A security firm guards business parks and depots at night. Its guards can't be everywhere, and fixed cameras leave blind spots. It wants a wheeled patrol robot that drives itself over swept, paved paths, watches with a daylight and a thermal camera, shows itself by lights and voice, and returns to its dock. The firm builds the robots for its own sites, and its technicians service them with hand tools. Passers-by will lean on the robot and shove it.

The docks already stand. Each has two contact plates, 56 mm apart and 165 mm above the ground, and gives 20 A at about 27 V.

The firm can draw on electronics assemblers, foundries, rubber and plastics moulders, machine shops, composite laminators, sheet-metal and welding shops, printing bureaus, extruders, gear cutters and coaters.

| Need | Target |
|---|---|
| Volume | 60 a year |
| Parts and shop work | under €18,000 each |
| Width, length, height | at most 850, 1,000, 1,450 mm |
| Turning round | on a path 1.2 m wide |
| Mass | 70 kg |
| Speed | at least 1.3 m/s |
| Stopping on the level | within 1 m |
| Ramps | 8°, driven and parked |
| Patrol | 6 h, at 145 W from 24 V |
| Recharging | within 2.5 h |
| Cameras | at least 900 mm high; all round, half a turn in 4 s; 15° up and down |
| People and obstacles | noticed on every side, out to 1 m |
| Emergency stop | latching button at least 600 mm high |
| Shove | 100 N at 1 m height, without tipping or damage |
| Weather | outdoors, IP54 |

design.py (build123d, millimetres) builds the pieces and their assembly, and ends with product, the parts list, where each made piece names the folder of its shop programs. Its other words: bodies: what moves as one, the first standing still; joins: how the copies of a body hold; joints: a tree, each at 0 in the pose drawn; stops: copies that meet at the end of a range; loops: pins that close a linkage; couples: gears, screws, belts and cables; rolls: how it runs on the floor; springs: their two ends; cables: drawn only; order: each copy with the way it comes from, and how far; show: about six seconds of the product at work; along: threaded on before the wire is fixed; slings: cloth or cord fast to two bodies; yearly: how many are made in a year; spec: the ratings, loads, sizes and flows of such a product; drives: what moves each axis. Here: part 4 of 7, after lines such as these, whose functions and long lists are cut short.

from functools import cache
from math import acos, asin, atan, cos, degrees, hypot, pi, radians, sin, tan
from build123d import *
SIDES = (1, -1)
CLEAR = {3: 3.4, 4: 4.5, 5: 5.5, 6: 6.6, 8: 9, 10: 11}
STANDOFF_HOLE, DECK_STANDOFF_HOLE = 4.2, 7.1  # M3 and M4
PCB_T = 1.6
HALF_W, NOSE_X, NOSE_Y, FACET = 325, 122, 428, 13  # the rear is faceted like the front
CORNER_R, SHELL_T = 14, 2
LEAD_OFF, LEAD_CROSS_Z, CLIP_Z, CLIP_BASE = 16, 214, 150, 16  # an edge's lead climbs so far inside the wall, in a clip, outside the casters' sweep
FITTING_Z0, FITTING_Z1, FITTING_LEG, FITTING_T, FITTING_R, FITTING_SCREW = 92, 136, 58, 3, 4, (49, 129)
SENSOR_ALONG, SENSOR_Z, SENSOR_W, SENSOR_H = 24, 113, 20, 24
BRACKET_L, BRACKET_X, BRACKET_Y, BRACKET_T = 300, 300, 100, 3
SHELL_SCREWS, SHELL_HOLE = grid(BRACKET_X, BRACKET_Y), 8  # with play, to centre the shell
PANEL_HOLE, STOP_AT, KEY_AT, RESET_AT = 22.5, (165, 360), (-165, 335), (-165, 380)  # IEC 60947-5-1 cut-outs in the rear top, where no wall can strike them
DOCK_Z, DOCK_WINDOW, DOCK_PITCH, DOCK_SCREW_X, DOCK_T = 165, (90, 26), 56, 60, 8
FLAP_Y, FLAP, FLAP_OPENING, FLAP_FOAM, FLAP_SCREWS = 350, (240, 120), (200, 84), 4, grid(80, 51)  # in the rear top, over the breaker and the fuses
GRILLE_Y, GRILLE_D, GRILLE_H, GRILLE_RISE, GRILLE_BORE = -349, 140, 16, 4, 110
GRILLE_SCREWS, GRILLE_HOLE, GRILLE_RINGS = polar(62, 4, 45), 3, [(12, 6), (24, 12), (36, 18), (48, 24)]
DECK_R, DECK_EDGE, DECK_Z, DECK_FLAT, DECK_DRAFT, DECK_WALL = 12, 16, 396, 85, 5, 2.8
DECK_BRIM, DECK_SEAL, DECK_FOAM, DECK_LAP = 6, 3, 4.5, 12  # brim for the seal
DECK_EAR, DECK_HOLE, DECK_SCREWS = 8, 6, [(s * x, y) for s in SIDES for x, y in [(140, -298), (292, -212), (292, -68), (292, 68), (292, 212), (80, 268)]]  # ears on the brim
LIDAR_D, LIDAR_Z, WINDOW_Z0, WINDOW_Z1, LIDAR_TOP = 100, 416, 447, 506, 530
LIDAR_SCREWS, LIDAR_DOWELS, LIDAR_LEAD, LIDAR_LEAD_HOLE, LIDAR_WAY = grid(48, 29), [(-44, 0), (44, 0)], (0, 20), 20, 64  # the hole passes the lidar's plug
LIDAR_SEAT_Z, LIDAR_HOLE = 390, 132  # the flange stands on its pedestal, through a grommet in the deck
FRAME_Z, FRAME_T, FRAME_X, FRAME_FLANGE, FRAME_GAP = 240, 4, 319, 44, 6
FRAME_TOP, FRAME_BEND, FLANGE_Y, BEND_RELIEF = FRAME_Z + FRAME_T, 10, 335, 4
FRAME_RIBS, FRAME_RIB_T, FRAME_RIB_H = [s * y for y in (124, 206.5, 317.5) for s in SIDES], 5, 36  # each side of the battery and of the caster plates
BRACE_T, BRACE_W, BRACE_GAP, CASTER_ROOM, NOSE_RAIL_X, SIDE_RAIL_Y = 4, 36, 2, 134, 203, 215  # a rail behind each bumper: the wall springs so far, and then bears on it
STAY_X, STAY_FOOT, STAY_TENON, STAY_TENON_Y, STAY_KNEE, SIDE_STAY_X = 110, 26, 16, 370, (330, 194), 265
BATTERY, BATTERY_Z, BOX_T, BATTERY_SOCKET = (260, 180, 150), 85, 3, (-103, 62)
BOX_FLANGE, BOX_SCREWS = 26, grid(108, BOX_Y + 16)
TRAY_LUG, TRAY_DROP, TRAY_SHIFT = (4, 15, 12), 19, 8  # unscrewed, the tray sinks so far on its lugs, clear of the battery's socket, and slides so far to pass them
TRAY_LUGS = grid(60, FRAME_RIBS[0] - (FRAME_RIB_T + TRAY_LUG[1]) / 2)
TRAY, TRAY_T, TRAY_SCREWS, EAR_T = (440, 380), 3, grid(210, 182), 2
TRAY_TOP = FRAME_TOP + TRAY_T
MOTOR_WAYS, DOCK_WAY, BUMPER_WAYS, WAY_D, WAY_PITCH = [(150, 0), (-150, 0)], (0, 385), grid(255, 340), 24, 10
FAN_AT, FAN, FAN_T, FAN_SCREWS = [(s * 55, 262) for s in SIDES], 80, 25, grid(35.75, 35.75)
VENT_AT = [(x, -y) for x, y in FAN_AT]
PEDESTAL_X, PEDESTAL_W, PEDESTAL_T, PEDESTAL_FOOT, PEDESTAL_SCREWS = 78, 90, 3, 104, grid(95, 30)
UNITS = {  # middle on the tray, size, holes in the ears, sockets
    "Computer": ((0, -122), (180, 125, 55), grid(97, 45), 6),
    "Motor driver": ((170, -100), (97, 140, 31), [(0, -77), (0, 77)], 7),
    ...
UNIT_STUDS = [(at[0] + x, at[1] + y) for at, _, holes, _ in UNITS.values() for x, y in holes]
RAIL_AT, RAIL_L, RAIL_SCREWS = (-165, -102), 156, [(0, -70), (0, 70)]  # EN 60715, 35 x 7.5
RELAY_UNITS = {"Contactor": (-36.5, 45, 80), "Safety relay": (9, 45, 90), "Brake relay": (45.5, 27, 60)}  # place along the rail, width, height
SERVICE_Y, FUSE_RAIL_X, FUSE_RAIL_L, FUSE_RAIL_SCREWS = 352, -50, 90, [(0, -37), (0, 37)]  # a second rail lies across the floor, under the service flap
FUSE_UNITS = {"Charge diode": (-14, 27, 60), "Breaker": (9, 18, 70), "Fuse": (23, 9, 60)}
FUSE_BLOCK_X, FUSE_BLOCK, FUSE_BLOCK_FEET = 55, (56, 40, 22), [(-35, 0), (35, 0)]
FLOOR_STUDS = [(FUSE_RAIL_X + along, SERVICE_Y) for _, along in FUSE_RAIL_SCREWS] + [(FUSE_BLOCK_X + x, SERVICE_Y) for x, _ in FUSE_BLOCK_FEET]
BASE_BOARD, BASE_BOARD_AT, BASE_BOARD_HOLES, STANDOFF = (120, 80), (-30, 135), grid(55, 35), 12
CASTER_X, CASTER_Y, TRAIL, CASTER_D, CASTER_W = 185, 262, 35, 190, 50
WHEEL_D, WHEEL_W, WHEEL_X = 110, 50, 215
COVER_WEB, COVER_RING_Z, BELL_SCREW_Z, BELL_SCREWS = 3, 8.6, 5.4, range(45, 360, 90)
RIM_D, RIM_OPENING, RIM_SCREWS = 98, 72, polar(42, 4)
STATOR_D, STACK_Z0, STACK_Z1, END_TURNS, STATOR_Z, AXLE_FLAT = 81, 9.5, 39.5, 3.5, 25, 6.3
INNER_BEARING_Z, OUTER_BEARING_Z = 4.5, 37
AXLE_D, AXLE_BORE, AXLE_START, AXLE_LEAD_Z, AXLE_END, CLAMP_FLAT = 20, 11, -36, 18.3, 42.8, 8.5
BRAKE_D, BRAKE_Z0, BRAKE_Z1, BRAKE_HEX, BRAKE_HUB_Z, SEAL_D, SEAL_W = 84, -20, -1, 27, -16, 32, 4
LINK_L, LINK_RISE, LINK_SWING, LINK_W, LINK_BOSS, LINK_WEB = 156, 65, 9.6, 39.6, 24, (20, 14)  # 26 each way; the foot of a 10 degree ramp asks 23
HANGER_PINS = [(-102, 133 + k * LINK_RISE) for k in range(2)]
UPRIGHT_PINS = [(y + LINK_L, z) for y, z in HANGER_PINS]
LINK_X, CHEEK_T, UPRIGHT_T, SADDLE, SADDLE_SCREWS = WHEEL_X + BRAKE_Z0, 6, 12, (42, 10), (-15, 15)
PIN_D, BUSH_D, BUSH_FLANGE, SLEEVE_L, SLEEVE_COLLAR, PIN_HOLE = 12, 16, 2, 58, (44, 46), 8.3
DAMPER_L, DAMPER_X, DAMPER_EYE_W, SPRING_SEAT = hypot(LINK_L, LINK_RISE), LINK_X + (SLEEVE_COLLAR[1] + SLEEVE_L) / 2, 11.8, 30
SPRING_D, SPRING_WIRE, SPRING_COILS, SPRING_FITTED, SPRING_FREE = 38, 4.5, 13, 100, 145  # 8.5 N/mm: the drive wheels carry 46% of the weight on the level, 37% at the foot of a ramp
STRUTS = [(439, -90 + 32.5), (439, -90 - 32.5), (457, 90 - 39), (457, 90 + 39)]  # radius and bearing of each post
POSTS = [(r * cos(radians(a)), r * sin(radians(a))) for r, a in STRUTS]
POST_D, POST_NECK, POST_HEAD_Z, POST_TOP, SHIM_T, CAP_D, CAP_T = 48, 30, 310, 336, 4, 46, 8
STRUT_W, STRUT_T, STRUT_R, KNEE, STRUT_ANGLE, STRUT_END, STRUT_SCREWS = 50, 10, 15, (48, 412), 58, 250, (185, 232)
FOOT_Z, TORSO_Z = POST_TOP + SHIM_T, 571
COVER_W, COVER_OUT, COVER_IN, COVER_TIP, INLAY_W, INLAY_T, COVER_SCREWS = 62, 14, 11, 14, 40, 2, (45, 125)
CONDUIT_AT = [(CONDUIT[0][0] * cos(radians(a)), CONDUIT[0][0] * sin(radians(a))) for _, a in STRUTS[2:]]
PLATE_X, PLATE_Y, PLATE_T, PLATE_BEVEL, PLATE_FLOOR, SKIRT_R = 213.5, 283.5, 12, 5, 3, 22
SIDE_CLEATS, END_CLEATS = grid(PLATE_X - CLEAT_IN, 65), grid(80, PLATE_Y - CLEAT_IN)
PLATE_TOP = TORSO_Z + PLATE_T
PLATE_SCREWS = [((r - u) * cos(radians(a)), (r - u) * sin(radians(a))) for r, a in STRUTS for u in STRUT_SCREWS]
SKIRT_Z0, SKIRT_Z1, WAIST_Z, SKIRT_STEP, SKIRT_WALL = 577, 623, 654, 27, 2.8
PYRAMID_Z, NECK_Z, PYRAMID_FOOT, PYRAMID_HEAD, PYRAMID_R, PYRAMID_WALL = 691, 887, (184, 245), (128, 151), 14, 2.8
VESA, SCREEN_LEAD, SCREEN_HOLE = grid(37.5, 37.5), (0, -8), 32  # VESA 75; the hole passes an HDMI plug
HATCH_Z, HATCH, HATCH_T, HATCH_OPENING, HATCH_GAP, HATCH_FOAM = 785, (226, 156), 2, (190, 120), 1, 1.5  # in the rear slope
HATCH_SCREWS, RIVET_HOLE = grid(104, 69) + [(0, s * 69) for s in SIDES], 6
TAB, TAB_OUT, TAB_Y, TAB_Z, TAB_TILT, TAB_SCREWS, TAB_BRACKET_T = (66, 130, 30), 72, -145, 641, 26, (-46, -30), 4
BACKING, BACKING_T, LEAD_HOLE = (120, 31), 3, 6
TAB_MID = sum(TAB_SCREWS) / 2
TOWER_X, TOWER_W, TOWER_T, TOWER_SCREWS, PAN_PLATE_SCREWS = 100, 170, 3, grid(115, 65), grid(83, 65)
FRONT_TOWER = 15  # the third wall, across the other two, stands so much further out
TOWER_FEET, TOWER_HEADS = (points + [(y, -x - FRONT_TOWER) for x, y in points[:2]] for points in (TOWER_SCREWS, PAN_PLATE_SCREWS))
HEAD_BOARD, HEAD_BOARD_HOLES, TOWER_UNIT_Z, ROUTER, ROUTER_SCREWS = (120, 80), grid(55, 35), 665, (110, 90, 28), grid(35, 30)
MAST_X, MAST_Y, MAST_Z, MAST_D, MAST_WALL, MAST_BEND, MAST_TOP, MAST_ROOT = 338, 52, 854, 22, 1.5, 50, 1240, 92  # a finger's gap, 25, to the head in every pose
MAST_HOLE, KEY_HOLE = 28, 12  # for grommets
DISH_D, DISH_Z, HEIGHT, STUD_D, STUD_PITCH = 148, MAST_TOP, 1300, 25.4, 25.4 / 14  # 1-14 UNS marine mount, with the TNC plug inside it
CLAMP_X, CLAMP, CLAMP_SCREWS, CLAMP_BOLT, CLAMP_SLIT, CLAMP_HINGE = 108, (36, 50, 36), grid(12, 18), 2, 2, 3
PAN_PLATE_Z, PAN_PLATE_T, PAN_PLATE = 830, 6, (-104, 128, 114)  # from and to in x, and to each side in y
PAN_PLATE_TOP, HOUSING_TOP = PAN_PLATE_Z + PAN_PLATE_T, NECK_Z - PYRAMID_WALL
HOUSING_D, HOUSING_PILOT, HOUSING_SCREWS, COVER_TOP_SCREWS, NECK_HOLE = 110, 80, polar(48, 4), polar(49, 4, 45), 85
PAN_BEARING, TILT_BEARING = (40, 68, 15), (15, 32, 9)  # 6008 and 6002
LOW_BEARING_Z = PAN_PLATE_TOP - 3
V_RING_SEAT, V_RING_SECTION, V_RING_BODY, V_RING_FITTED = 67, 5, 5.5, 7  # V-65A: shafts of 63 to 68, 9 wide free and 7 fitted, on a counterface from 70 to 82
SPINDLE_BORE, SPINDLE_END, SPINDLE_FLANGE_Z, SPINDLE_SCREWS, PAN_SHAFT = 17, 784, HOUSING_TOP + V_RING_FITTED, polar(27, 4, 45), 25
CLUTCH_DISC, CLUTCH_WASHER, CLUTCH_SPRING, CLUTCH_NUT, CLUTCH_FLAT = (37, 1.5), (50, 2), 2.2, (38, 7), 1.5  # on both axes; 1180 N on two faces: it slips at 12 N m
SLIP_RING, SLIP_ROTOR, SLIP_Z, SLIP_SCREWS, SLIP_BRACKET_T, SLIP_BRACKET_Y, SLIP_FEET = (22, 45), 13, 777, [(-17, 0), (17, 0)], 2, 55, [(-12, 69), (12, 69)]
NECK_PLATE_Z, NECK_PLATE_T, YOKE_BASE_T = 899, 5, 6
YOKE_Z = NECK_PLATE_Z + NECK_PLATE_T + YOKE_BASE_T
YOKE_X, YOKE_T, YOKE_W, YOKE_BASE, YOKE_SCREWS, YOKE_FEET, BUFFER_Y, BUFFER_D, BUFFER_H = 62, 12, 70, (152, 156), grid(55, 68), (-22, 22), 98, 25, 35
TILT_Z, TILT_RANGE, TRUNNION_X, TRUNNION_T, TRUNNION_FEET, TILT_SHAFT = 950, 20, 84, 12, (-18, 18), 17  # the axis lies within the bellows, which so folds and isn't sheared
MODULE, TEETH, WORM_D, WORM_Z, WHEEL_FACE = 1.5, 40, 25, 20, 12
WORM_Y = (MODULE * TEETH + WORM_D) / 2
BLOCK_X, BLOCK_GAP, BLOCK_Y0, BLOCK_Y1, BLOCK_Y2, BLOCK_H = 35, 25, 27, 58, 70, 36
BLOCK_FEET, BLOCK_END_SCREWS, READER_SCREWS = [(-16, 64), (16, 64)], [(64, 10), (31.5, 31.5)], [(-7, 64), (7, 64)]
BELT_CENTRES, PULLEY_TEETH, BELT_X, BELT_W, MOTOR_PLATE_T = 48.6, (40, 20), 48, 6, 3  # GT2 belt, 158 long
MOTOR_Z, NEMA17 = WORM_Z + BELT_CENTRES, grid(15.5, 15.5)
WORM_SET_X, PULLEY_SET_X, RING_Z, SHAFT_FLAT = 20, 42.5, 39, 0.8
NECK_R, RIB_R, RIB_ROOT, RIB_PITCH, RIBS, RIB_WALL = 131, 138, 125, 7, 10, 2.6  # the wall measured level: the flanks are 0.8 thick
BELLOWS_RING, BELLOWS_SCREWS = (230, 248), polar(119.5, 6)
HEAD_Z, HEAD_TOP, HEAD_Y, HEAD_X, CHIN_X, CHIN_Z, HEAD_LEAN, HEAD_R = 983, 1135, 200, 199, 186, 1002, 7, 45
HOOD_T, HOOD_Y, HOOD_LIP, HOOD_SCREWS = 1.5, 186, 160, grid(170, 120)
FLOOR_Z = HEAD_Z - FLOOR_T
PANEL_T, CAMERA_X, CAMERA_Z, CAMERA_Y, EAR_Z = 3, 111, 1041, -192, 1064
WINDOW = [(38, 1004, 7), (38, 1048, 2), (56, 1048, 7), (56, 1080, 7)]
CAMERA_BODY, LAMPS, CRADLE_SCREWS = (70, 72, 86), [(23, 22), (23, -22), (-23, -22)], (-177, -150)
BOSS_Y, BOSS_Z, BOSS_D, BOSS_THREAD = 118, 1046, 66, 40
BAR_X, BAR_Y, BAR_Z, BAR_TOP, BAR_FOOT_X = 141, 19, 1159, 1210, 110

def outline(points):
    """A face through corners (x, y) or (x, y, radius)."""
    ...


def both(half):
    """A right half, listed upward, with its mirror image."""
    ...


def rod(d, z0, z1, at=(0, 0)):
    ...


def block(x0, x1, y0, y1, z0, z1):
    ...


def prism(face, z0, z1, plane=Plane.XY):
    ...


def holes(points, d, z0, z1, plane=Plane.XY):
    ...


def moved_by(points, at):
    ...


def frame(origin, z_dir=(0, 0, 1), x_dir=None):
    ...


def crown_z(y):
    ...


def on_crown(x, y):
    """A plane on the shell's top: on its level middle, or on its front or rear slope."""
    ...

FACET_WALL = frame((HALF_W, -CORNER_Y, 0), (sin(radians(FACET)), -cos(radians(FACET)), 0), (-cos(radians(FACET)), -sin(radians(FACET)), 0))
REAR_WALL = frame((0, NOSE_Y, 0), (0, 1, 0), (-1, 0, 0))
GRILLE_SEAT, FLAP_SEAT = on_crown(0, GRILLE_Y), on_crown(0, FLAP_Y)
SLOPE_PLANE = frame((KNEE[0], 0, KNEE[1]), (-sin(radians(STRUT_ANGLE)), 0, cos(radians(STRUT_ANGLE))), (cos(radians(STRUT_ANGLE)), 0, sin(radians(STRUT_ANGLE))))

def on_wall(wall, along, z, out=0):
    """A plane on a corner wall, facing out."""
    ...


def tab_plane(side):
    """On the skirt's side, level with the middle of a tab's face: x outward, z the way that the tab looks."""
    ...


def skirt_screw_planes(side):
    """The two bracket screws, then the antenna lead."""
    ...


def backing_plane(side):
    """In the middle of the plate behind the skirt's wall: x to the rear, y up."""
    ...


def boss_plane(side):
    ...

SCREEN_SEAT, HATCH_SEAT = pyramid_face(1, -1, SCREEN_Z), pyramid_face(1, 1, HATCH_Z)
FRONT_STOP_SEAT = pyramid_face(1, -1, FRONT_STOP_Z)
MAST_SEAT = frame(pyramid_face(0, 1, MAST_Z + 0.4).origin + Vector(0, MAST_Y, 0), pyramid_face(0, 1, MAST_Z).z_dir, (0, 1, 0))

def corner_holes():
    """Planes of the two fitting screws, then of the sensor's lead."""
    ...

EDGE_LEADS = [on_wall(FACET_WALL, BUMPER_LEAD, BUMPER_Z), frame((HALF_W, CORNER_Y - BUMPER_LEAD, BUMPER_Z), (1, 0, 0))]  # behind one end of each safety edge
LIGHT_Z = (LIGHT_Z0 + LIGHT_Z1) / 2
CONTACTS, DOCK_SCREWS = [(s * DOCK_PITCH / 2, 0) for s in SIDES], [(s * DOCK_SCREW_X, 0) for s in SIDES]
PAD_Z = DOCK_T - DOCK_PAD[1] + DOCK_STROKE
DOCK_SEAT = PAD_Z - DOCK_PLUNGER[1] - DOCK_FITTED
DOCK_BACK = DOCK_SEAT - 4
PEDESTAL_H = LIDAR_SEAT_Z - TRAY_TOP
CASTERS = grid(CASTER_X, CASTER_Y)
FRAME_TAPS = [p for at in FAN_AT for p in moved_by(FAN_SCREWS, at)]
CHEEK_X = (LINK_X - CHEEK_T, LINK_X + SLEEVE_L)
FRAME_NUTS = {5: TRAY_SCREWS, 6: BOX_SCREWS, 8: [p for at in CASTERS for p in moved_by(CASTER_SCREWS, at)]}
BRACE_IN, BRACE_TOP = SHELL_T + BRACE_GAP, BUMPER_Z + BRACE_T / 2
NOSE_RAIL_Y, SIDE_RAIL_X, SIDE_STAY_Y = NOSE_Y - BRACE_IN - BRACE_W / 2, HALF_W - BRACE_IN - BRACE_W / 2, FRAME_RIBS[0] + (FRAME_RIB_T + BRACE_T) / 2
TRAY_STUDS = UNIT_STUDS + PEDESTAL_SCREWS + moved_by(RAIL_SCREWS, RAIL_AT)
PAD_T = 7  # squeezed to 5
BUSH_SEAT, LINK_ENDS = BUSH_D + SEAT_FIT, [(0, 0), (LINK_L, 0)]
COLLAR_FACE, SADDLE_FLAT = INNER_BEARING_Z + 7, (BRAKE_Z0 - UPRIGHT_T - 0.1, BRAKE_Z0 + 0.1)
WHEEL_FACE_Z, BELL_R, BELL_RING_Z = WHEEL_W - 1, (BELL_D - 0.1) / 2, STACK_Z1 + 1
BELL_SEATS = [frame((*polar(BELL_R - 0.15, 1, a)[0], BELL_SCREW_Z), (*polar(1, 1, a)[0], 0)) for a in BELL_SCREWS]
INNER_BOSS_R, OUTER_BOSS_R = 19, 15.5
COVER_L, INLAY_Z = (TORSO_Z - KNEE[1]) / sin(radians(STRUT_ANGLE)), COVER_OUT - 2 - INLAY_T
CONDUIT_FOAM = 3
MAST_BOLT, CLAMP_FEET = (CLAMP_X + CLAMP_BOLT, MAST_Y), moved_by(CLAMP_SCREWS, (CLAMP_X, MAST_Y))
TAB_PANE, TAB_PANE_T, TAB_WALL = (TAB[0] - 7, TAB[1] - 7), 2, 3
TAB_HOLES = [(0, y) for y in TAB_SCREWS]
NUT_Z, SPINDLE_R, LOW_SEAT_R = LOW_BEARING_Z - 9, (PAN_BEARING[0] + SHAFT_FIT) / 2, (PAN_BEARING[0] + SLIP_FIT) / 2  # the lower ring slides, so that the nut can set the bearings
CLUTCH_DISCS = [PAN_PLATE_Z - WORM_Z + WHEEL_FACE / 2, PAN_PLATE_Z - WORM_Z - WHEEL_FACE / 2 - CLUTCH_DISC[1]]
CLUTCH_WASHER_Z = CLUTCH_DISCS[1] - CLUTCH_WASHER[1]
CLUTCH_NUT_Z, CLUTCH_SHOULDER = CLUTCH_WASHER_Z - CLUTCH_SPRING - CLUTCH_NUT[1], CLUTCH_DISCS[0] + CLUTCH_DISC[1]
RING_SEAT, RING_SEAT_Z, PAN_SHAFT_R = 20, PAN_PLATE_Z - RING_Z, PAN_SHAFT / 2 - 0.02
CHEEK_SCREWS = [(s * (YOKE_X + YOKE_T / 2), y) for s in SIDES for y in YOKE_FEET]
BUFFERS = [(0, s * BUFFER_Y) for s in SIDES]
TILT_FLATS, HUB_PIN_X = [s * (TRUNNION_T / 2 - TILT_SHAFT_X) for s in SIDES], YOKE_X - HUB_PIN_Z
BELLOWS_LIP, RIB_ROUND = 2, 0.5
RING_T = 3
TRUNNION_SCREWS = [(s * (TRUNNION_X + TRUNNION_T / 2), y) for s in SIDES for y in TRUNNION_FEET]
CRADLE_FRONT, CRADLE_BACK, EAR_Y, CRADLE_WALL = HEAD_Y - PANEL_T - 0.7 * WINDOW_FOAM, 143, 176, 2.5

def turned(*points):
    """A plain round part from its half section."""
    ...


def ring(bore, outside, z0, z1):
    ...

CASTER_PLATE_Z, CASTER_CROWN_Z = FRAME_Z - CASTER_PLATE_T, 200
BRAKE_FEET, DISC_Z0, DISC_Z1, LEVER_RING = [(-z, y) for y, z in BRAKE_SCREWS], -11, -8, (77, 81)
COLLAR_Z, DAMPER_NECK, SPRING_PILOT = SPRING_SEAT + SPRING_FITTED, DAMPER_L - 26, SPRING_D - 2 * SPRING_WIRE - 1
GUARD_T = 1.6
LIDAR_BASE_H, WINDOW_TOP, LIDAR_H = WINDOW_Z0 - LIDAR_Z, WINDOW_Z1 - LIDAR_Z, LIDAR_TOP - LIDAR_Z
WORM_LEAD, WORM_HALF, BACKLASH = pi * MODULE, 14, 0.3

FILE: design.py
@cache
def make_worm():
    r, root, flank = WORM_D / 2, WORM_D / 2 - 1.25 * MODULE, tan(radians(20))
    half = lambda radius: WORM_LEAD / 4 + (radius - r) * flank
    groove = Plane.XZ * outline([(root, -half(root)), (r + MODULE + 0.3, -half(r + MODULE + 0.3)), (r + MODULE + 0.3, half(r + MODULE + 0.3)), (root, half(root))])
    turn = Solid.sweep(groove, Wire([Edge.make_helix(WORM_LEAD, WORM_LEAD, r)]), is_frenet=True)
    with BuildPart() as worm:
        add(rod(WORM_D + 2 * MODULE, -WORM_HALF, WORM_HALF).rotate(Axis.Z, 90))
        for k in range(-4, 4):
            add(turn.moved(Location((0, 0, (k - 0.5) * WORM_LEAD))), mode=Mode.SUBTRACT)
        add([rod(20, WORM_HALF, BLOCK_GAP - 1), rod(12, WORM_HALF, BLOCK_X - 7)])
        holes([(0, 0)], 8.02, -BLOCK_X, BLOCK_X)
        holes([(0, WORM_SET_X)], 4, 0, 10, Plane.YZ)
    return worm.part


def wheel_teeth():
    """Involute teeth, with a gap on +y."""
    r, angle = MODULE * TEETH / 2, radians(20)
    involute = lambda a: tan(a) - a
    half = lambda radius: (pi * MODULE / 2 - BACKLASH) / (2 * r) + involute(angle) - involute(acos(min(r * cos(angle) / radius, 1)))
    radii, edges, spot = (r - 1.25 * MODULE, r - 0.2 * MODULE, r + MODULE), [], lambda radius, a: Vector(radius * cos(a), radius * sin(a))
    for k in range(TEETH):
        middle = pi / 2 + (k + 0.5) * 2 * pi / TEETH
        rising, falling = ([spot(radius, middle + s * half(radius)) for radius in radii] for s in (-1, 1))
        edges += [Edge.make_three_point_arc(*rising), Edge.make_line(rising[-1], falling[-1]), Edge.make_three_point_arc(*falling[::-1]),
                  Edge.make_line(falling[0], spot(radii[0], middle + 2 * pi / TEETH - half(radii[0])))]
    return Wire(edges)


@cache
def worm_wheel(bore):
    twist = degrees(WHEEL_FACE / 2 * (MODULE / WORM_D) / (MODULE * TEETH / 2))
    with BuildPart() as wheel:
        add(Solid.make_loft([wheel_teeth().moved(Location((0, 0, WORM_Z + s * WHEEL_FACE / 2), (0, 0, s * twist))) for s in (-1, 1)], ruled=True))
        holes([(0, 0)], bore + 0.02, 0, RING_Z)
    return wheel.part


PULLEY_D = [2 * teeth / pi - 0.51 for teeth in PULLEY_TEETH]


@cache
def pulley(k, bore):
    d, start = PULLEY_D[k], BLOCK_X + MOTOR_PLATE_T + 1
    with BuildPart() as wheel:
        with BuildSketch(Plane.XY.offset(BELT_X - 0.5)):
            Circle(d / 2)
            with PolarLocations(d / 2 - 0.2, PULLEY_TEETH[k]):
                Circle(0.55, mode=Mode.SUBTRACT)
        extrude(amount=BELT_W + 1)
        add([rod(bore + 10, start, BELT_X - 0.5), rod(d + 4, BELT_X - 1.5, BELT_X - 0.5), rod(d + 4, BELT_X + BELT_W + 0.5, BELT_X + BELT_W + 1.5)])
        if k == 0:
            add(rod(12, BLOCK_X, start))  # bears on the inner ring
        holes([(0, 0)], bore + 0.02, 0, 2 * BELT_X)
        holes([(0, PULLEY_SET_X)], 4, 0, 10, Plane.YZ)
    return wheel.part


@cache
def make_belt():
    spread = asin((PULLEY_D[0] - PULLEY_D[1]) / 2 / BELT_CENTRES)
    with BuildPart() as belt:
        for thick, mode in ((0.8, Mode.ADD), (0, Mode.SUBTRACT)):
            ends = [(PULLEY_D[0] / 2 + thick, WORM_Z), (PULLEY_D[1] / 2 + thick, MOTOR_Z)]
            with BuildSketch(Plane.YZ.offset(BELT_X)):
                for r, z in ends:
                    with Locations((WORM_Y, z)):
                        Circle(r)
                add(outline([(WORM_Y + s * r * cos(spread), z + r * sin(spread)) for s in SIDES for r, z in ends[::s]]))
            extrude(amount=BELT_W, mode=mode)
    return belt.part


@cache
def make_stepper():
    with BuildPart() as motor:
        with BuildSketch(Plane.XY.offset(BLOCK_X)) as section:
            Rectangle(42, 42)
            chamfer(section.vertices(), 4)
        extrude(amount=-48)
        add(rod(22, BLOCK_X, BLOCK_X + 2))
        holes([(0, 0)], 5.05, BLOCK_X - 44, BLOCK_X + 2)
        holes([(0, 0)], 26.4, BLOCK_X - 36.2, BLOCK_X - 7.8)
        holes(NEMA17, 3, BLOCK_X - 4.5, BLOCK_X)
    return motor.part


@cache
def make_stepper_rotor():
    with BuildPart() as rotor:
        add([rod(5, BLOCK_X - 43, BLOCK_X + 23), rod(26, BLOCK_X - 36, BLOCK_X - 8)])
        add(block(2, 3, -3, 3, BLOCK_X + 4, BLOCK_X + 23), mode=Mode.SUBTRACT)
    return rotor.part


@cache
def make_encoder_reader():
    with BuildPart() as reader:
        add([block(-12, 12, 20.6, BLOCK_Y2, BLOCK_H, BLOCK_H + 3), block(-12, 12, 20.6, 40, BLOCK_H, RING_Z + 6)])
        holes(READER_SCREWS, CLEAR[3], BLOCK_H, BLOCK_H + 3)
    return reader.part


@cache
def make_neck_band():
    with BuildPart() as band:
        r = NECK_R + RIB_WALL - 0.3  # drawn tight, into the rubber
        add([ring(2 * r, 2 * r + 2.4, 0.2, NECK_PLATE_T - 0.2), block(-4, 4, r + 0.6, r + 4.5, 0.2, NECK_PLATE_T - 0.2)])
    return band.part


LENS_D, LAMP_D = 44, 19


@cache
def make_camera():
    """Its origin is the middle of its face, and it looks along z."""
    ear, reach = (EAR_Z - CAMERA_Z, CAMERA_Y + EAR_Y), WINDOW[-1][0] - 0.2
    with BuildPart() as camera:
        with BuildSketch():
            RectangleRounded(*CAMERA_BODY[:2], 7)
        extrude(amount=-CAMERA_BODY[2])
        chamfer(camera.faces().sort_by(Axis.Z)[-1].edges(), 1.5)
        add(Plane.YZ.location * Pos(*ear) * turned((0, -reach), (14, -reach, 5), (14, reach, 5), (0, reach)))
        holes([(0, 0)], LENS_D, -3, 0)
        for s in SIDES:
            holes([ear], 5, s * WINDOW[-1][0], s * (WINDOW[-1][0] - 12), Plane.YZ)
    return camera.part


@cache
def make_side_sensor():
    with BuildPart() as sensor:
        add(turned((0, -22), (BOSS_THREAD / 2, -22), (BOSS_THREAD / 2, 0), (BOSS_D / 2, 0), (BOSS_D / 2, 2.5, 1), (BOSS_D / 2 - 5, 2.5), (BOSS_D / 2 - 6, 1.5), (0, 1.5)))
        holes([(s * 12, 0) for s in SIDES], 15, -4, 3)
    return sensor.part


BAR_BAND, BAR_END, BAR_MIDDLE = 7, 58, 69


@cache
def bar_body(grow=0):
    with BuildPart() as bar:
        for z, inset in ((BAR_Z, 0), (BAR_TOP + grow, 7)):
            with BuildSketch(Plane.XY.offset(z)):
                x, end, middle = (v + grow - inset for v in (BAR_X, BAR_END, BAR_MIDDLE))
                add(outline([(0, -middle), (x, -end, 8), (x, end, 8), (0, middle), (-x, end, 8), (-x, -end, 8)]))
        loft(ruled=True)
    return bar.part


@cache
def make_light_bar_lens():
    with BuildPart() as lens:
        add(bar_body() & block(BAR_BAND, 2 * BAR_X, -100, 100, BAR_Z, BAR_TOP))
        fillet(lens.faces().sort_by(Axis.Z)[-1].edges().sort_by(Axis.X)[1:], 3)
    return lens.part


@cache
def make_light_bar_base():
    foot = outline(both([(82, HEAD_TOP), (56, BAR_Z - 5)]))
    with BuildPart() as base:
        add(bar_body(1) & block(-BAR_BAND, BAR_BAND, -100, 100, BAR_Z, BAR_TOP + 1))
        add(block(-BAR_FOOT_X - 8, BAR_FOOT_X + 8, -56, 56, BAR_Z - 5, BAR_Z))
        add([prism(foot, s * BAR_FOOT_X - 8, s * BAR_FOOT_X + 8, Plane.YZ) for s in SIDES])
        holes([(s * BAR_FOOT_X, 0) for s in SIDES], 6, HEAD_TOP, HEAD_TOP + 14)
    return base.part


@cache
def cable_bush(*cables):
    """A split grommet that shuts round two cables, and is squeezed by its hole."""
    r = WAY_D / 2 + 0.15
    with BuildPart() as bush:
        add(turned((0, -FRAME_T - 1.5), (r + 1.5, -FRAME_T - 1.5), (r + 1.5, -FRAME_T), (r, -FRAME_T), (r, 0), (r + 1.5, 0), (r + 1.5, TRAY_T + 1), (0, TRAY_T + 1)))
        for s, d in zip(SIDES, cables):
            holes([(0, s * WAY_PITCH / 2)], d, -FRAME_T - 1.5, TRAY_T + 1)
    return bush.part


def make_key_plug():
    r = KEY_HOLE / 2
    return turned((0, -PYRAMID_WALL - 1.5), (r + 1, -PYRAMID_WALL - 1.5), (r + 1, -PYRAMID_WALL), (r, -PYRAMID_WALL), (r, 0), (r + 1.5, 0), (r + 1.5, 1), (0, 1))


def make_lead_sleeve():
    return ring(8, AXLE_BORE - 0.05, AXLE_START, AXLE_START + 12)


def make_hatch_nut():
    return turned((2, -10), (RIVET_HOLE / 2, -10), (RIVET_HOLE / 2, 0), (4.5, 0), (4.5, HATCH_GAP), (2, HATCH_GAP))


def make_grille_membrane():
    return turned((0, -0.3), (GRILLE_BORE / 2 - 1, -0.3), (GRILLE_BORE / 2 - 1, 0), (0, 0))


def make_lip_seal():
    r, z = SEAL_D / 2, BRAKE_Z1 - SEAL_W
    return turned((r - 0.3, BRAKE_Z1 - 0.3), (r - 0.3, BRAKE_Z1 - 1.3), (r + 2, z), (21.1, z), (21.1, BRAKE_Z1), (r + 1, BRAKE_Z1))


def make_wheel_encoder_ring():
    return ring(2 * INNER_BOSS_R + 0.04, 45, COVER_WEB, COLLAR_FACE)


@cache
def make_wheel_encoder_reader():
    with BuildPart() as reader:
        add(ring(41, 49.9, COLLAR_FACE + 1, STATOR_Z))
        add(block(0, 26, -5, 5, AXLE_LEAD_Z - 3.5, AXLE_LEAD_Z + 0.5), mode=Mode.SUBTRACT)  # for the phases
    return reader.part


def make_axle_washer():
    return ring(5.3, 15, 0, 1.2)


def make_pivot_bush():
    return turned((PIN_D / 2 + 0.02, -10), (BUSH_D / 2, -10), (BUSH_D / 2, 0), (10, 0), (10, BUSH_FLANGE), (PIN_D / 2 + 0.02, BUSH_FLANGE))


def make_spring_collar():
    return turned((11, -3), (SPRING_PILOT / 2, -3), (SPRING_PILOT / 2, 0), (SPRING_D / 2 + 1, 0), (SPRING_D / 2 + 1, 7), (11, 7))

def make_board_standoff():
    return ring(3, STANDOFF_HOLE, 0, STANDOFF)


def make_deck_standoff():
    return ring(4, DECK_STANDOFF_HOLE, 0, SHELL_T + DECK_SEAL)


def make_contact_washer():
    return ring(6.4, 18, 0, 1.6)


def make_lidar_dowel():
    return turned((0, 0), (1.6, 0), (2, 0.4), (2, 31.6), (1.6, 32), (0, 32))


def make_lidar_window():
    return ring(LIDAR_D - 6, LIDAR_D - 0.5, LIDAR_BASE_H, WINDOW_TOP)


def make_lidar_cap():
    return turned((0, WINDOW_TOP), (LIDAR_D / 2, WINDOW_TOP), (LIDAR_D / 2, LIDAR_H, 2), (0, LIDAR_H))


def make_tab_insert():
    return ring(4, 5, -8, 0)


def make_head_insert():
    return ring(4, 5, -8, 0)


def make_v_ring():  # stretched on its seat, with its lip bent back on the housing
    r, outside, hinge_z = V_RING_SEAT / 2 - 0.7, V_RING_SEAT / 2 + V_RING_SECTION, V_RING_FITTED - V_RING_BODY
    return turned((r, hinge_z), (outside - 1, -0.5), (outside, -0.5), (r + 2.5, hinge_z + 1), (outside, hinge_z + 1.5), (outside, V_RING_FITTED), (r, V_RING_FITTED))


def make_pan_encoder_ring():
    return ring(RING_SEAT + 0.04, 40, RING_Z, RING_Z + 6)


def make_tilt_encoder_ring():
    return ring(TILT_SHAFT + 0.02, 40, RING_Z, RING_Z + 6)


def make_tilt_buffer():
    return turned((0, -NECK_PLATE_T), (3, -NECK_PLATE_T), (3, 0), (BUFFER_D / 2, 0), (BUFFER_D / 2, BUFFER_H, 2), (0, BUFFER_H))


def make_microphone():
    return turned((0, -8), (3.05, -8), (3.05, 0), (0, 0))


def make_visible_lens_ring():
    return ring(LENS_D - 3, LENS_D, -3, 0.5)


def make_visible_lens():
    return turned((0, -3), (LENS_D / 2 - 1.5, -3), (LENS_D / 2 - 1.5, -0.5), (0, -0.5))


def make_camera_lamp():
    return turned((0, 0), (LAMP_D / 2, 0), (LAMP_D / 2, 1, 0.5), (0, 1))


def make_status_lamp():
    return turned((0, 0), (1.5, 0), (1.5, 0.6, 0.4), (0, 0.6))


def make_thermal_lens():
    return turned((0, -3), (LENS_D / 2, -3), (LENS_D / 2, -1.5), (0, -1.5))


# ======================================================================== places

def on(plane, points=((0, 0),), z=0, flip=False):
    """Places on a plane, with z along its normal or, flipped, against it."""
    place = plane.location if isinstance(plane, Plane) else plane
    return [place * Location((x, y, z), (180 * flip, 0, 0)) for x, y in points]


def up(points, z):
    return on(Plane.XY, points, z)


def down(points, z):
    return on(Plane.XY, points, z, True)


def each(places, points=((0, 0),), z=0, flip=False):
    return [p for place in places for p in on(place, points, z, flip)]


def level(z):
    return [Pos(0, 0, z)]


def mirrored(plane):
    flip = lambda v: Vector(-v.X, v.Y, v.Z)
    return frame(flip(plane.origin), flip(plane.z_dir), flip(plane.x_dir))


TURNS = [Rot(0, 0, 0), Rot(0, 0, 180)]


def corners(planes):
    """Planes at the front corner on +x, repeated at all four: both corners of hand A, then both of hand B."""
    return [turn * plane.location for hand in (planes, [mirrored(p) for p in planes]) for turn in TURNS for plane in hand]


def radial(places, z, reach):
    """For set screws: on x of each place, with the top face so far from its axis."""
    return [p * frame((reach, 0, z), (1, 0, 0)).location for p in places]


def across(s, x, thick, y=0, z=0):
    """For a plate that stands along the robot, the same way round on both sides."""
    return frame((x if s > 0 else -x - thick, y, z), (1, 0, 0), (0, 1, 0)).location


HUBS = [frame((s * WHEEL_X, 0, WHEEL_D / 2), (s, 0, 0), (0, 0, -1)).location for s in SIDES]
ARMS = [frame((s * (LINK_X + (SLEEVE_COLLAR[0] - LINK_W) / 2), *pin), (s, 0, 0), (0, 1, 0)).location for s in SIDES for pin in HANGER_PINS]
UPRIGHTS = [across(s, LINK_X - UPRIGHT_T, UPRIGHT_T, z=WHEEL_D / 2) for s in SIDES]
SADDLES = [frame((s * (LINK_X - UPRIGHT_T / 2), 0, WHEEL_D / 2 - CLAMP_FLAT), (0, 0, -1), (0, 1, 0)).location for s in SIDES]
DAMPERS = [frame((s * DAMPER_X, *UPRIGHT_PINS[0]), (0, -LINK_L, LINK_RISE), (1, 0, 0)).location for s in SIDES]
HANGER_LINES, UPRIGHT_LINES = ([frame((s * LINK_X, *pin), (s, 0, 0)) for s in SIDES for pin in pins] for pins in (HANGER_PINS, UPRIGHT_PINS))
TOWERS = [turn * Pos(0, 0, PLATE_TOP) for turn in TURNS] + [Pos(0, -FRONT_TOWER, PLATE_TOP) * Rot(0, 0, -90)]
FUSE_WALL = frame((0, TOWER_T - TOWER_X - FRONT_TOWER, TOWER_UNIT_Z + ROUTER_SCREWS[1][1]), (0, 1, 0), (-1, 0, 0))
DECK_SEATS = [on_crown(*at) for at in DECK_SCREWS]
SWIVELS = [Pos(x, y) * TURNS[y < 0] for x, y in CASTERS]
LEGS = [Rot(0, 0, a) * Pos(r, 0) * TURNS[1] for r, a in STRUTS]
LEG_SLOPES = [leg * SLOPE_PLANE.location for leg in LEGS]
TABS = [tab_plane(s).location * Pos(TAB_OUT, 0) * TURNS[s < 0] for s in SIDES]
SKIRT_SCREWS = [p for s in SIDES for p in skirt_screw_planes(s)[:2]]
STOPS = [HATCH_SEAT.offset(HATCH_GAP + HATCH_T).location, on_crown(*STOP_AT).location, FRONT_STOP_SEAT.location]
KEY, RESET, DOCK = on_crown(*KEY_AT).location, on_crown(*RESET_AT).location, REAR_WALL.location * Pos(0, DOCK_Z)
FUSE_RAIL = Pos(FUSE_RAIL_X, SERVICE_Y, FRAME_TOP) * Rot(0, 0, 90)
CLEATS = [Pos(x, y, PLATE_TOP) * TURNS[x < 0] for x, y in SIDE_CLEATS] + [Pos(x, y, PLATE_TOP) * TURNS[y < 0] * Rot(0, 0, 90) for x, y in END_CLEATS]
BOARD_WALL, ROUTER_WALL = frame((-TOWER_X, 0, TOWER_UNIT_Z), (1, 0, 0), (0, 1, 0)), frame((TOWER_X, 0, TOWER_UNIT_Z), (-1, 0, 0), (0, -1, 0))
WORM_DRIVES = [frame((0, 0, PAN_PLATE_Z), (0, 0, -1), (1, 0, 0)).location, frame((YOKE_X, 0, TILT_Z), (-1, 0, 0), (0, -1, 0)).location]  # pan, tilt
CLUTCHES = [drive * WORM_DRIVES[0].inverse() for drive in WORM_DRIVES]
WORMS, MOTORS = ([d * frame((0, WORM_Y, z), (1, 0, 0), (0, -1, 0)).location for d in WORM_DRIVES] for z in (WORM_Z, MOTOR_Z))
DRIVE_ENDS = [d * Plane.YZ.location for d in WORM_DRIVES]
TILT_SIDES = [frame((0, 0, TILT_Z), (s, 0, 0), (0, s, 0)).location for s in SIDES]
CAMERAS = [frame((s * CAMERA_X, CAMERA_Y, CAMERA_Z), (0, -1, 0), (1, 0, 0)).location for s in SIDES]
SPINDLE_BEARINGS = level(HOUSING_TOP - PAN_BEARING[2]) + level(LOW_BEARING_Z)
BOSSES = [boss_plane(s) for s in SIDES]
HERE = [Location()]

PLACES = {
    # frame
    "Frame plate": level(FRAME_Z), "Battery tray": level(BATTERY_Z), "Battery": level(BATTERY_Z), "Tray lug": up(TRAY_LUGS, FRAME_Z - BOX_T - TRAY_DROP),
    "Frame rib": [frame((0, y + FRAME_RIB_T / 2, FRAME_Z), (0, -1, 0), (1, 0, 0)).location for y in FRAME_RIBS], "Hanger cheek": [across(s, x, CHEEK_T) for s in SIDES for x in CHEEK_X],
    "Nose stay": [turn * across(s, STAY_X - BRACE_T / 2, BRACE_T) for turn in TURNS for s in SIDES], "Nose rail": each(TURNS, z=BRACE_TOP - BRACE_T),
    "Side stay": [turn * Plane.XZ.offset(s * SIDE_STAY_Y - BRACE_T / 2).location for turn in TURNS for s in SIDES], "Side rail": each(TURNS, z=BRACE_TOP - BRACE_T),
    "Cable bush": up(BUMPER_WAYS, FRAME_TOP), "Dock cable bush": up([DOCK_WAY], FRAME_TOP), "Motor cable bush": up(MOTOR_WAYS, FRAME_TOP),
    "Caster plate": SWIVELS, "Caster fork": SWIVELS, "Caster wheel": [s * frame((0, TRAIL, CASTER_D / 2), (1, 0, 0)).location for s in SWIVELS],
    "Caster nut": up(FRAME_NUTS[8], FRAME_TOP), "Caster bolt, thread lock": down(FRAME_NUTS[8], CASTER_PLATE_Z),
    "Battery tray nut": up(BOX_SCREWS, FRAME_TOP), "Battery tray screw, thread lock": down(BOX_SCREWS, FRAME_Z - BOX_T), "Tray nut": down(TRAY_SCREWS, FRAME_Z),
    # drive wheels
    **{name: HUBS for name in ("Wheel axle", "Wheel stator", "Wheel rotor", "Wheel rim", "Inner wheel cover", "Outer wheel cover", "Tyre", "Brake magnet", "Brake disc", "Brake lever", "Lip seal",
                               "Wheel encoder ring", "Wheel encoder reader", "Lead sleeve")},
    "Hub cap": each(HUBS, z=WHEEL_FACE_Z), "Brake screw, thread lock": each(HUBS, BRAKE_FEET, BRAKE_Z0 - UPRIGHT_T, True),
    "Wheel bearing 6804 inner": each(HUBS, z=INNER_BEARING_Z), "Wheel bearing 6804 outer": each(HUBS, z=INNER_BEARING_Z),
    "Wheel bearing 6901 inner": each(HUBS, z=OUTER_BEARING_Z), "Wheel bearing 6901 outer": each(HUBS, z=OUTER_BEARING_Z),
    "Axle washer": each(HUBS, z=OUTER_BEARING_Z + 6), "Axle end screw, thread lock": each(HUBS, z=OUTER_BEARING_Z + 7.2),
    "Wheel cover screw, thread lock": [p for hub in HUBS for p in [hub * seat.location for seat in BELL_SEATS] + on(hub, RIM_SCREWS, WHEEL_FACE_Z)],
    # suspension
    "Swing arm": ARMS, "Pivot bush": [p for arm in ARMS for p in on(arm, LINK_ENDS, 0, True) + on(arm, LINK_ENDS, LINK_W)],
    "Upright": UPRIGHTS, "Axle saddle": SADDLES, "Axle screw, thread lock": each(SADDLES, [(x, 0) for x in SADDLE_SCREWS], SADDLE[1]),
    "Upright cheek": [across(s, CHEEK_X[1], CHEEK_T, UPRIGHT_PINS[0][0], UPRIGHT_PINS[0][1] + LINK_RISE / 2) for s in SIDES],
    "Pivot sleeve": [line.location for k in (0, 2) for line in HANGER_LINES[k:k + 2] + UPRIGHT_LINES[k:k + 2]],
    "Pivot pin": each(HANGER_LINES, z=-CHEEK_T, flip=True), "Pivot nut": each(HANGER_LINES, z=SLEEVE_L + CHEEK_T), "Upright pin, thread lock": each(UPRIGHT_LINES, z=SLEEVE_L + CHEEK_T),
    "Damper body": DAMPERS, "Damper rod": DAMPERS, "Suspension spring": each(DAMPERS, z=SPRING_SEAT), "Spring collar": each(DAMPERS, z=COLLAR_Z),
    # chassis electrics
    "Electronics tray": level(FRAME_TOP), "Tray screw": up(TRAY_SCREWS, TRAY_TOP), "Battery pad": up([(s * BATTERY_SOCKET[0], 0) for s in SIDES], FRAME_Z - PAD_T),
    **{name: up([at], TRAY_TOP) for name, (at, *_) in UNITS.items()}, "Tray stud": up(TRAY_STUDS, FRAME_TOP), "Unit nut": up(UNIT_STUDS, TRAY_TOP + EAR_T),
    "Mounting rail": up([RAIL_AT], TRAY_TOP),
    "Rail and pedestal nut": up(moved_by(RAIL_SCREWS, RAIL_AT), TRAY_TOP + 1) + up(PEDESTAL_SCREWS, TRAY_TOP + PEDESTAL_T),
    **{name: up([(RAIL_AT[0], RAIL_AT[1] + y)], TRAY_TOP) for name, (y, _, _) in RELAY_UNITS.items()},
    "Floor stud": up(FLOOR_STUDS, FRAME_Z), "Floor stud nut": up(FLOOR_STUDS[:2], FRAME_TOP + 1) + up(FLOOR_STUDS[2:], FRAME_TOP + EAR_T),
    "Fuse rail": [FUSE_RAIL], **{name: [FUSE_RAIL * Pos(0, y)] for name, (y, _, _) in FUSE_UNITS.items()}, "Fuse block": [Pos(FUSE_BLOCK_X, SERVICE_Y, FRAME_TOP) * TURNS[1]],
    "Board standoff": up(moved_by(BASE_BOARD_HOLES, BASE_BOARD_AT), FRAME_TOP) + on(BOARD_WALL, HEAD_BOARD_HOLES),
    "Base board": up([BASE_BOARD_AT], FRAME_TOP + STANDOFF), "Pan-tilt board": on(BOARD_WALL, z=STANDOFF),
    "Board screw": up(moved_by(BASE_BOARD_HOLES, BASE_BOARD_AT), FRAME_TOP + STANDOFF + PCB_T) + on(BOARD_WALL, HEAD_BOARD_HOLES, STANDOFF + PCB_T),
    "Fan": up(FAN_AT, FRAME_TOP), "Fan guard": up(FAN_AT, FRAME_TOP + FAN_T), "Fan screw": up(FRAME_TAPS, FRAME_TOP + FAN_T + GUARD_T), "Fan filter": up(FAN_AT + VENT_AT, FRAME_Z),
    "Lidar pedestal": level(TRAY_TOP), "Pedestal nut": down(LIDAR_SCREWS, TRAY_TOP + PEDESTAL_H - PEDESTAL_T),
    # shell
    "Side wall": TURNS, "Front wall": HERE, "Rear wall": HERE, "Front top": HERE, "Rear top": HERE, "Shell bracket": [turn * Pos(HALF_W - SHELL_T, 0, FRAME_TOP) for turn in TURNS],
    "Bracket nut": up(SHELL_SCREWS, FRAME_TOP + BRACKET_T), "Shell screw": down(SHELL_SCREWS, FRAME_Z),
    "Wall nut": each(corners(corner_holes()[:2]), z=-SHELL_T, flip=True) + on(DOCK, DOCK_SCREWS, -SHELL_T, True),
    **{name: TURNS for name in ("Corner light A", "Corner light B", "Light housing A", "Light housing B")}, "Shell seal": HERE,
    "LED strip": TURNS + [turn * Pos(0, 0, 2 * LIGHT_Z) * Rot(0, 180, 0) for turn in TURNS],
    "Corner fitting A": TURNS, "Corner fitting B": TURNS, "Fitting screw": each(corners(corner_holes()[:2]), z=FITTING_T),
    "Corner sensor": corners([on_wall(FACET_WALL, SENSOR_ALONG, SENSOR_Z)]), "Nose bumper": TURNS, "Side bumper": [turn * Pos(HALF_W, 0) for turn in TURNS],
    "Speaker grille": on(GRILLE_SEAT), "Grille membrane": on(GRILLE_SEAT, z=GRILLE_H - 1), "Speaker": on(GRILLE_SEAT, z=-SHELL_T), "Speaker screw": on(GRILLE_SEAT, GRILLE_SCREWS, -SHELL_T - 3, True),
    "Lead clip": [turn * frame((*tuple(lead.offset(-SHELL_T).origin)[:2], CLIP_Z), -lead.z_dir, lead.z_dir.cross(Vector(0, 0, 1))).location for turn in TURNS for lead in EDGE_LEADS],
    "Stop button": STOPS, "Key switch": [KEY], "Reset button": [RESET], "Panel nut": on(STOPS[0], z=-HATCH_T, flip=True) + each([STOPS[1], KEY, RESET], z=-SHELL_T, flip=True) + on(STOPS[2], z=-PYRAMID_WALL, flip=True),
    "Flap standoff": on(FLAP_SEAT, FLAP_SCREWS, -SHELL_T), "Flap gasket": on(FLAP_SEAT), "Service flap": on(FLAP_SEAT, z=DECK_SEAL), "Flap screw": on(FLAP_SEAT, FLAP_SCREWS, DECK_SEAL + SHELL_T),
    "Contact block": [DOCK], "Contact spring": on(DOCK, CONTACTS, DOCK_SEAT), "Charge contact": on(DOCK, CONTACTS, PAD_Z),
    "Contact washer": on(DOCK, CONTACTS, DOCK_BACK, True), "Contact nut": on(DOCK, CONTACTS, DOCK_BACK - 1.6, True), "Contact block screw": on(DOCK, DOCK_SCREWS, DOCK_T),
    # deck and lidar
    "Deck seal": HERE, "Deck": HERE, "Deck standoff": each(DECK_SEATS, z=-SHELL_T), "Deck screw": each(DECK_SEATS, z=DECK_SEAL + DECK_WALL), "Lidar grommet": level(DECK_Z),
    "Lidar flange": level(LIDAR_SEAT_Z), "Flange screw": up(LIDAR_SCREWS, LIDAR_Z - 6), "Lidar dowel": up(LIDAR_DOWELS, LIDAR_SEAT_Z - 2), "Lidar screw": down([(0, 0)], LIDAR_SEAT_Z),
    **{name: level(LIDAR_Z) for name in ("Lidar base", "Lidar window", "Lidar cap", "Lidar rotor")}, "Lidar plug": up([LIDAR_LEAD], LIDAR_Z),
    # struts
    "Post grommet": [on_crown(x, y).location * TURNS[y > 0] for x, y in POSTS],
    "Strut post": up(POSTS, FRAME_TOP), "Post screw": down(POSTS, FRAME_Z), "Strut shim": up(POSTS, POST_TOP), "Strut": LEGS,
    "Strut cap": up(POSTS, FOOT_Z + STRUT_T), "Cap screw": up(POSTS, FOOT_Z + STRUT_T + CAP_T), "Strut screw": down(PLATE_SCREWS, TORSO_Z - STRUT_T),
    "Strut cover": LEG_SLOPES, "Strut cover screw": each(LEG_SLOPES, [(u, 0) for u in COVER_SCREWS], INLAY_Z), "Strut inlay": each(LEG_SLOPES, z=INLAY_Z),
    "Conduit": [Rot(0, 0, a) for _, a in STRUTS[2:]], "Conduit socket": up(CONDUIT_AT, crown_z(CONDUIT_AT[0][1])),
    "Conduit gasket": [Rot(0, 0, a) * Pos(0, 0, TORSO_Z - CONDUIT_FOAM) for _, a in STRUTS[2:]],
    # torso
    "Torso plate": level(TORSO_Z), "Skirt seal": HERE, "Tower side": TOWERS, "Tower screw": up(TOWER_FEET, PLATE_TOP + TOWER_T),
    "Torso fuse block": on(FUSE_WALL), "Fuse block screw": on(FUSE_WALL, FUSE_BLOCK_FEET, -TOWER_T, True), "Fuse block nut": on(FUSE_WALL, FUSE_BLOCK_FEET, EAR_T),
    "Tower nut": down(TOWER_HEADS, PAN_PLATE_Z - TOWER_T), "Router": on(ROUTER_WALL, z=TOWER_T), "Router screw": on(ROUTER_WALL, ROUTER_SCREWS, 0, True),
    "Skirt": HERE, "Waist": HERE, "Pyramid": HERE, "Torso cover screw": up(COVER_TOP_SCREWS, NECK_Z),
    "Skirt cleat": CLEATS, "Cleat insert": each(CLEATS, flip=True), "Cleat screw": each(CLEATS, z=-PLATE_T, flip=True),
    "Hatch nut": on(HATCH_SEAT, HATCH_SCREWS), "Hatch gasket": on(HATCH_SEAT), "Hatch": on(HATCH_SEAT, z=HATCH_GAP), "Hatch screw": on(HATCH_SEAT, HATCH_SCREWS, HATCH_GAP + HATCH_T),
    "Screen bezel": on(SCREEN_SEAT), "Screen": on(SCREEN_SEAT), "Screen screw": on(SCREEN_SEAT, VESA, -PYRAMID_WALL, True),
    "Tab bracket": [tab_plane(s).location * Pos(0, s * TAB_MID) for s in SIDES], "Skirt screw": each(SKIRT_SCREWS, z=TAB_BRACKET_T),
    "Tab backing": [backing_plane(s).location for s in SIDES], "Lead grommet": [skirt_screw_planes(s)[2].location for s in SIDES], "Skirt nut": each(SKIRT_SCREWS, z=-SKIRT_WALL - BACKING_T, flip=True),
    "Side tab": TABS, "Tab pane": each(TABS, z=-TAB_PANE_T), "Tab antenna": each(TABS, [(0, 24)], TAB_WALL - TAB[2]),
    "Tab insert": each(TABS, TAB_HOLES, -TAB[2], True), "Tab screw": each(TABS, TAB_HOLES, -TAB[2] - TAB_BRACKET_T, True),
    "Mast grommet": on(MAST_SEAT), "Mast": [Pos(0, MAST_Y)], "Mast stud": up([(MAST_X, MAST_Y)], MAST_TOP), "Antenna base": up([(MAST_X, MAST_Y)], DISH_Z), "Antenna dome": up([(MAST_X, MAST_Y)], DISH_Z),
    "Mast clamp": up([(CLAMP_X, MAST_Y)], PAN_PLATE_TOP), "Mast clamp screw": down(CLAMP_FEET, PAN_PLATE_Z), "Mast bolt": up([MAST_BOLT], PAN_PLATE_TOP + CLAMP[2]), "Key plug": up([MAST_BOLT], NECK_Z),
    # pan
    "Pan plate": level(PAN_PLATE_Z), "Pan plate screw": up(TOWER_HEADS, PAN_PLATE_TOP), "Pan housing": level(PAN_PLATE_TOP), "Housing screw": down(HOUSING_SCREWS, PAN_PLATE_Z),
    "Pan bearing inner": SPINDLE_BEARINGS, "Pan bearing outer": SPINDLE_BEARINGS, "Pan spindle": level(HOUSING_TOP), "V-ring": level(HOUSING_TOP), "Spindle locknut": level(NUT_Z),
    "Clutch disc": [clutch * Pos(0, 0, z) for clutch in CLUTCHES for z in CLUTCH_DISCS], "Clutch washer": each(CLUTCHES, z=CLUTCH_WASHER_Z),
    "Clutch spring": each(CLUTCHES, z=CLUTCH_NUT_Z + CLUTCH_NUT[1]), "Clutch nut": each(CLUTCHES, z=CLUTCH_NUT_Z), "Clutch hub": WORM_DRIVES[1:], "Hub pin": up([(HUB_PIN_X, 0)], TILT_Z),
    "Slip ring bracket": level(SLIP_Z), "Slip ring stator": level(SLIP_Z), "Slip ring rotor": level(SLIP_Z), "Slip ring bush": level(SPINDLE_END),
    "Slip ring nut": up(SLIP_SCREWS, SLIP_Z + SLIP_BRACKET_T), "Slip ring screw": down(SLIP_SCREWS, SLIP_Z - 3) + down(SLIP_FEET, PAN_PLATE_Z - SLIP_BRACKET_T),
    "Pan worm wheel": WORM_DRIVES[:1], "Pan encoder ring": WORM_DRIVES[:1], "Tilt worm wheel": WORM_DRIVES[1:], "Tilt encoder ring": WORM_DRIVES[1:],
    "Hub set screw, thread lock": down([(x, 0) for x in TILT_FLATS], TILT_Z - TILT_BEARING[0] / 2 + SHAFT_FLAT - 8),
    # the worm drive of pan and tilt
    "Worm block": WORM_DRIVES, "Pan block screw": on(WORM_DRIVES[0], BLOCK_FEET, -PAN_PLATE_T, True), "Tilt block screw": on(WORM_DRIVES[1], BLOCK_FEET, -YOKE_T, True),
    "Worm shaft": WORMS, "Worm": WORMS, "Worm pulley": WORMS, "Stepper": MOTORS, "Stepper rotor": MOTORS, "Motor pulley": MOTORS, "Belt": WORM_DRIVES,
    "Worm bearing 608 inner": each(WORMS, z=BLOCK_X - 7), "Worm bearing 608 outer": each(WORMS, z=BLOCK_X - 7),
    "Worm bearing 698 inner": each(WORMS, z=-BLOCK_X), "Worm bearing 698 outer": each(WORMS, z=-BLOCK_X),
    "Shaft set screw, thread lock": [p for worm, motor in zip(WORMS, MOTORS) for p in radial([worm], WORM_SET_X, 9 - SHAFT_FLAT) + radial([worm], PULLEY_SET_X, 9 - SHAFT_FLAT) + radial([motor], PULLEY_SET_X, 7)],
    "Motor plate": each(DRIVE_ENDS, z=BLOCK_X), "Motor plate screw": each(DRIVE_ENDS, BLOCK_END_SCREWS, BLOCK_X + MOTOR_PLATE_T), "Stepper screw": each(MOTORS, NEMA17, BLOCK_X + MOTOR_PLATE_T),
    "Encoder reader": WORM_DRIVES, "Reader screw": each(WORM_DRIVES, READER_SCREWS, BLOCK_H + 3),
    # neck and tilt
    "Neck plate": level(NECK_PLATE_Z), "Neck plate screw": up(SPINDLE_SCREWS, NECK_PLATE_Z + NECK_PLATE_T), "Neck band": level(NECK_PLATE_Z),
    "Yoke base": level(YOKE_Z - YOKE_BASE_T), "Yoke screw": up(YOKE_SCREWS, YOKE_Z), "Cheek screw": down(CHEEK_SCREWS, YOKE_Z - YOKE_BASE_T), "Tilt buffer": up(BUFFERS, NECK_PLATE_Z + NECK_PLATE_T),
    "Yoke cheek": each(TILT_SIDES, z=YOKE_X), "Tilt sleeve": each(TILT_SIDES, z=YOKE_X + YOKE_T), "Trunnion block": [side * Pos(0, 0, TRUNNION_X) * TURNS[1] for side in TILT_SIDES],
    "Tilt bearing inner": each(TILT_SIDES, z=YOKE_X + YOKE_T - TILT_BEARING[2]), "Tilt bearing outer": each(TILT_SIDES, z=YOKE_X + YOKE_T - TILT_BEARING[2]),
    "Tilt shaft": [frame((0, 0, TILT_Z), (1, 0, 0), (0, 0, -1)).location], "Trunnion screw, thread lock": up(TRUNNION_SCREWS, HEAD_Z),
    "Bellows": level(FLOOR_Z), "Bellows ring": level(FLOOR_Z - BELLOWS_LIP - RING_T), "Bellows screw": down(BELLOWS_SCREWS, FLOOR_Z - BELLOWS_LIP - RING_T),
    # head
    "Head floor": level(FLOOR_Z), "Head nut": up(BELLOWS_SCREWS, HEAD_Z) + up(HOOD_SCREWS, HEAD_Z + HOOD_T), "Head hood": HERE, "Face frame": HERE, "Rear cap": TURNS[1:],
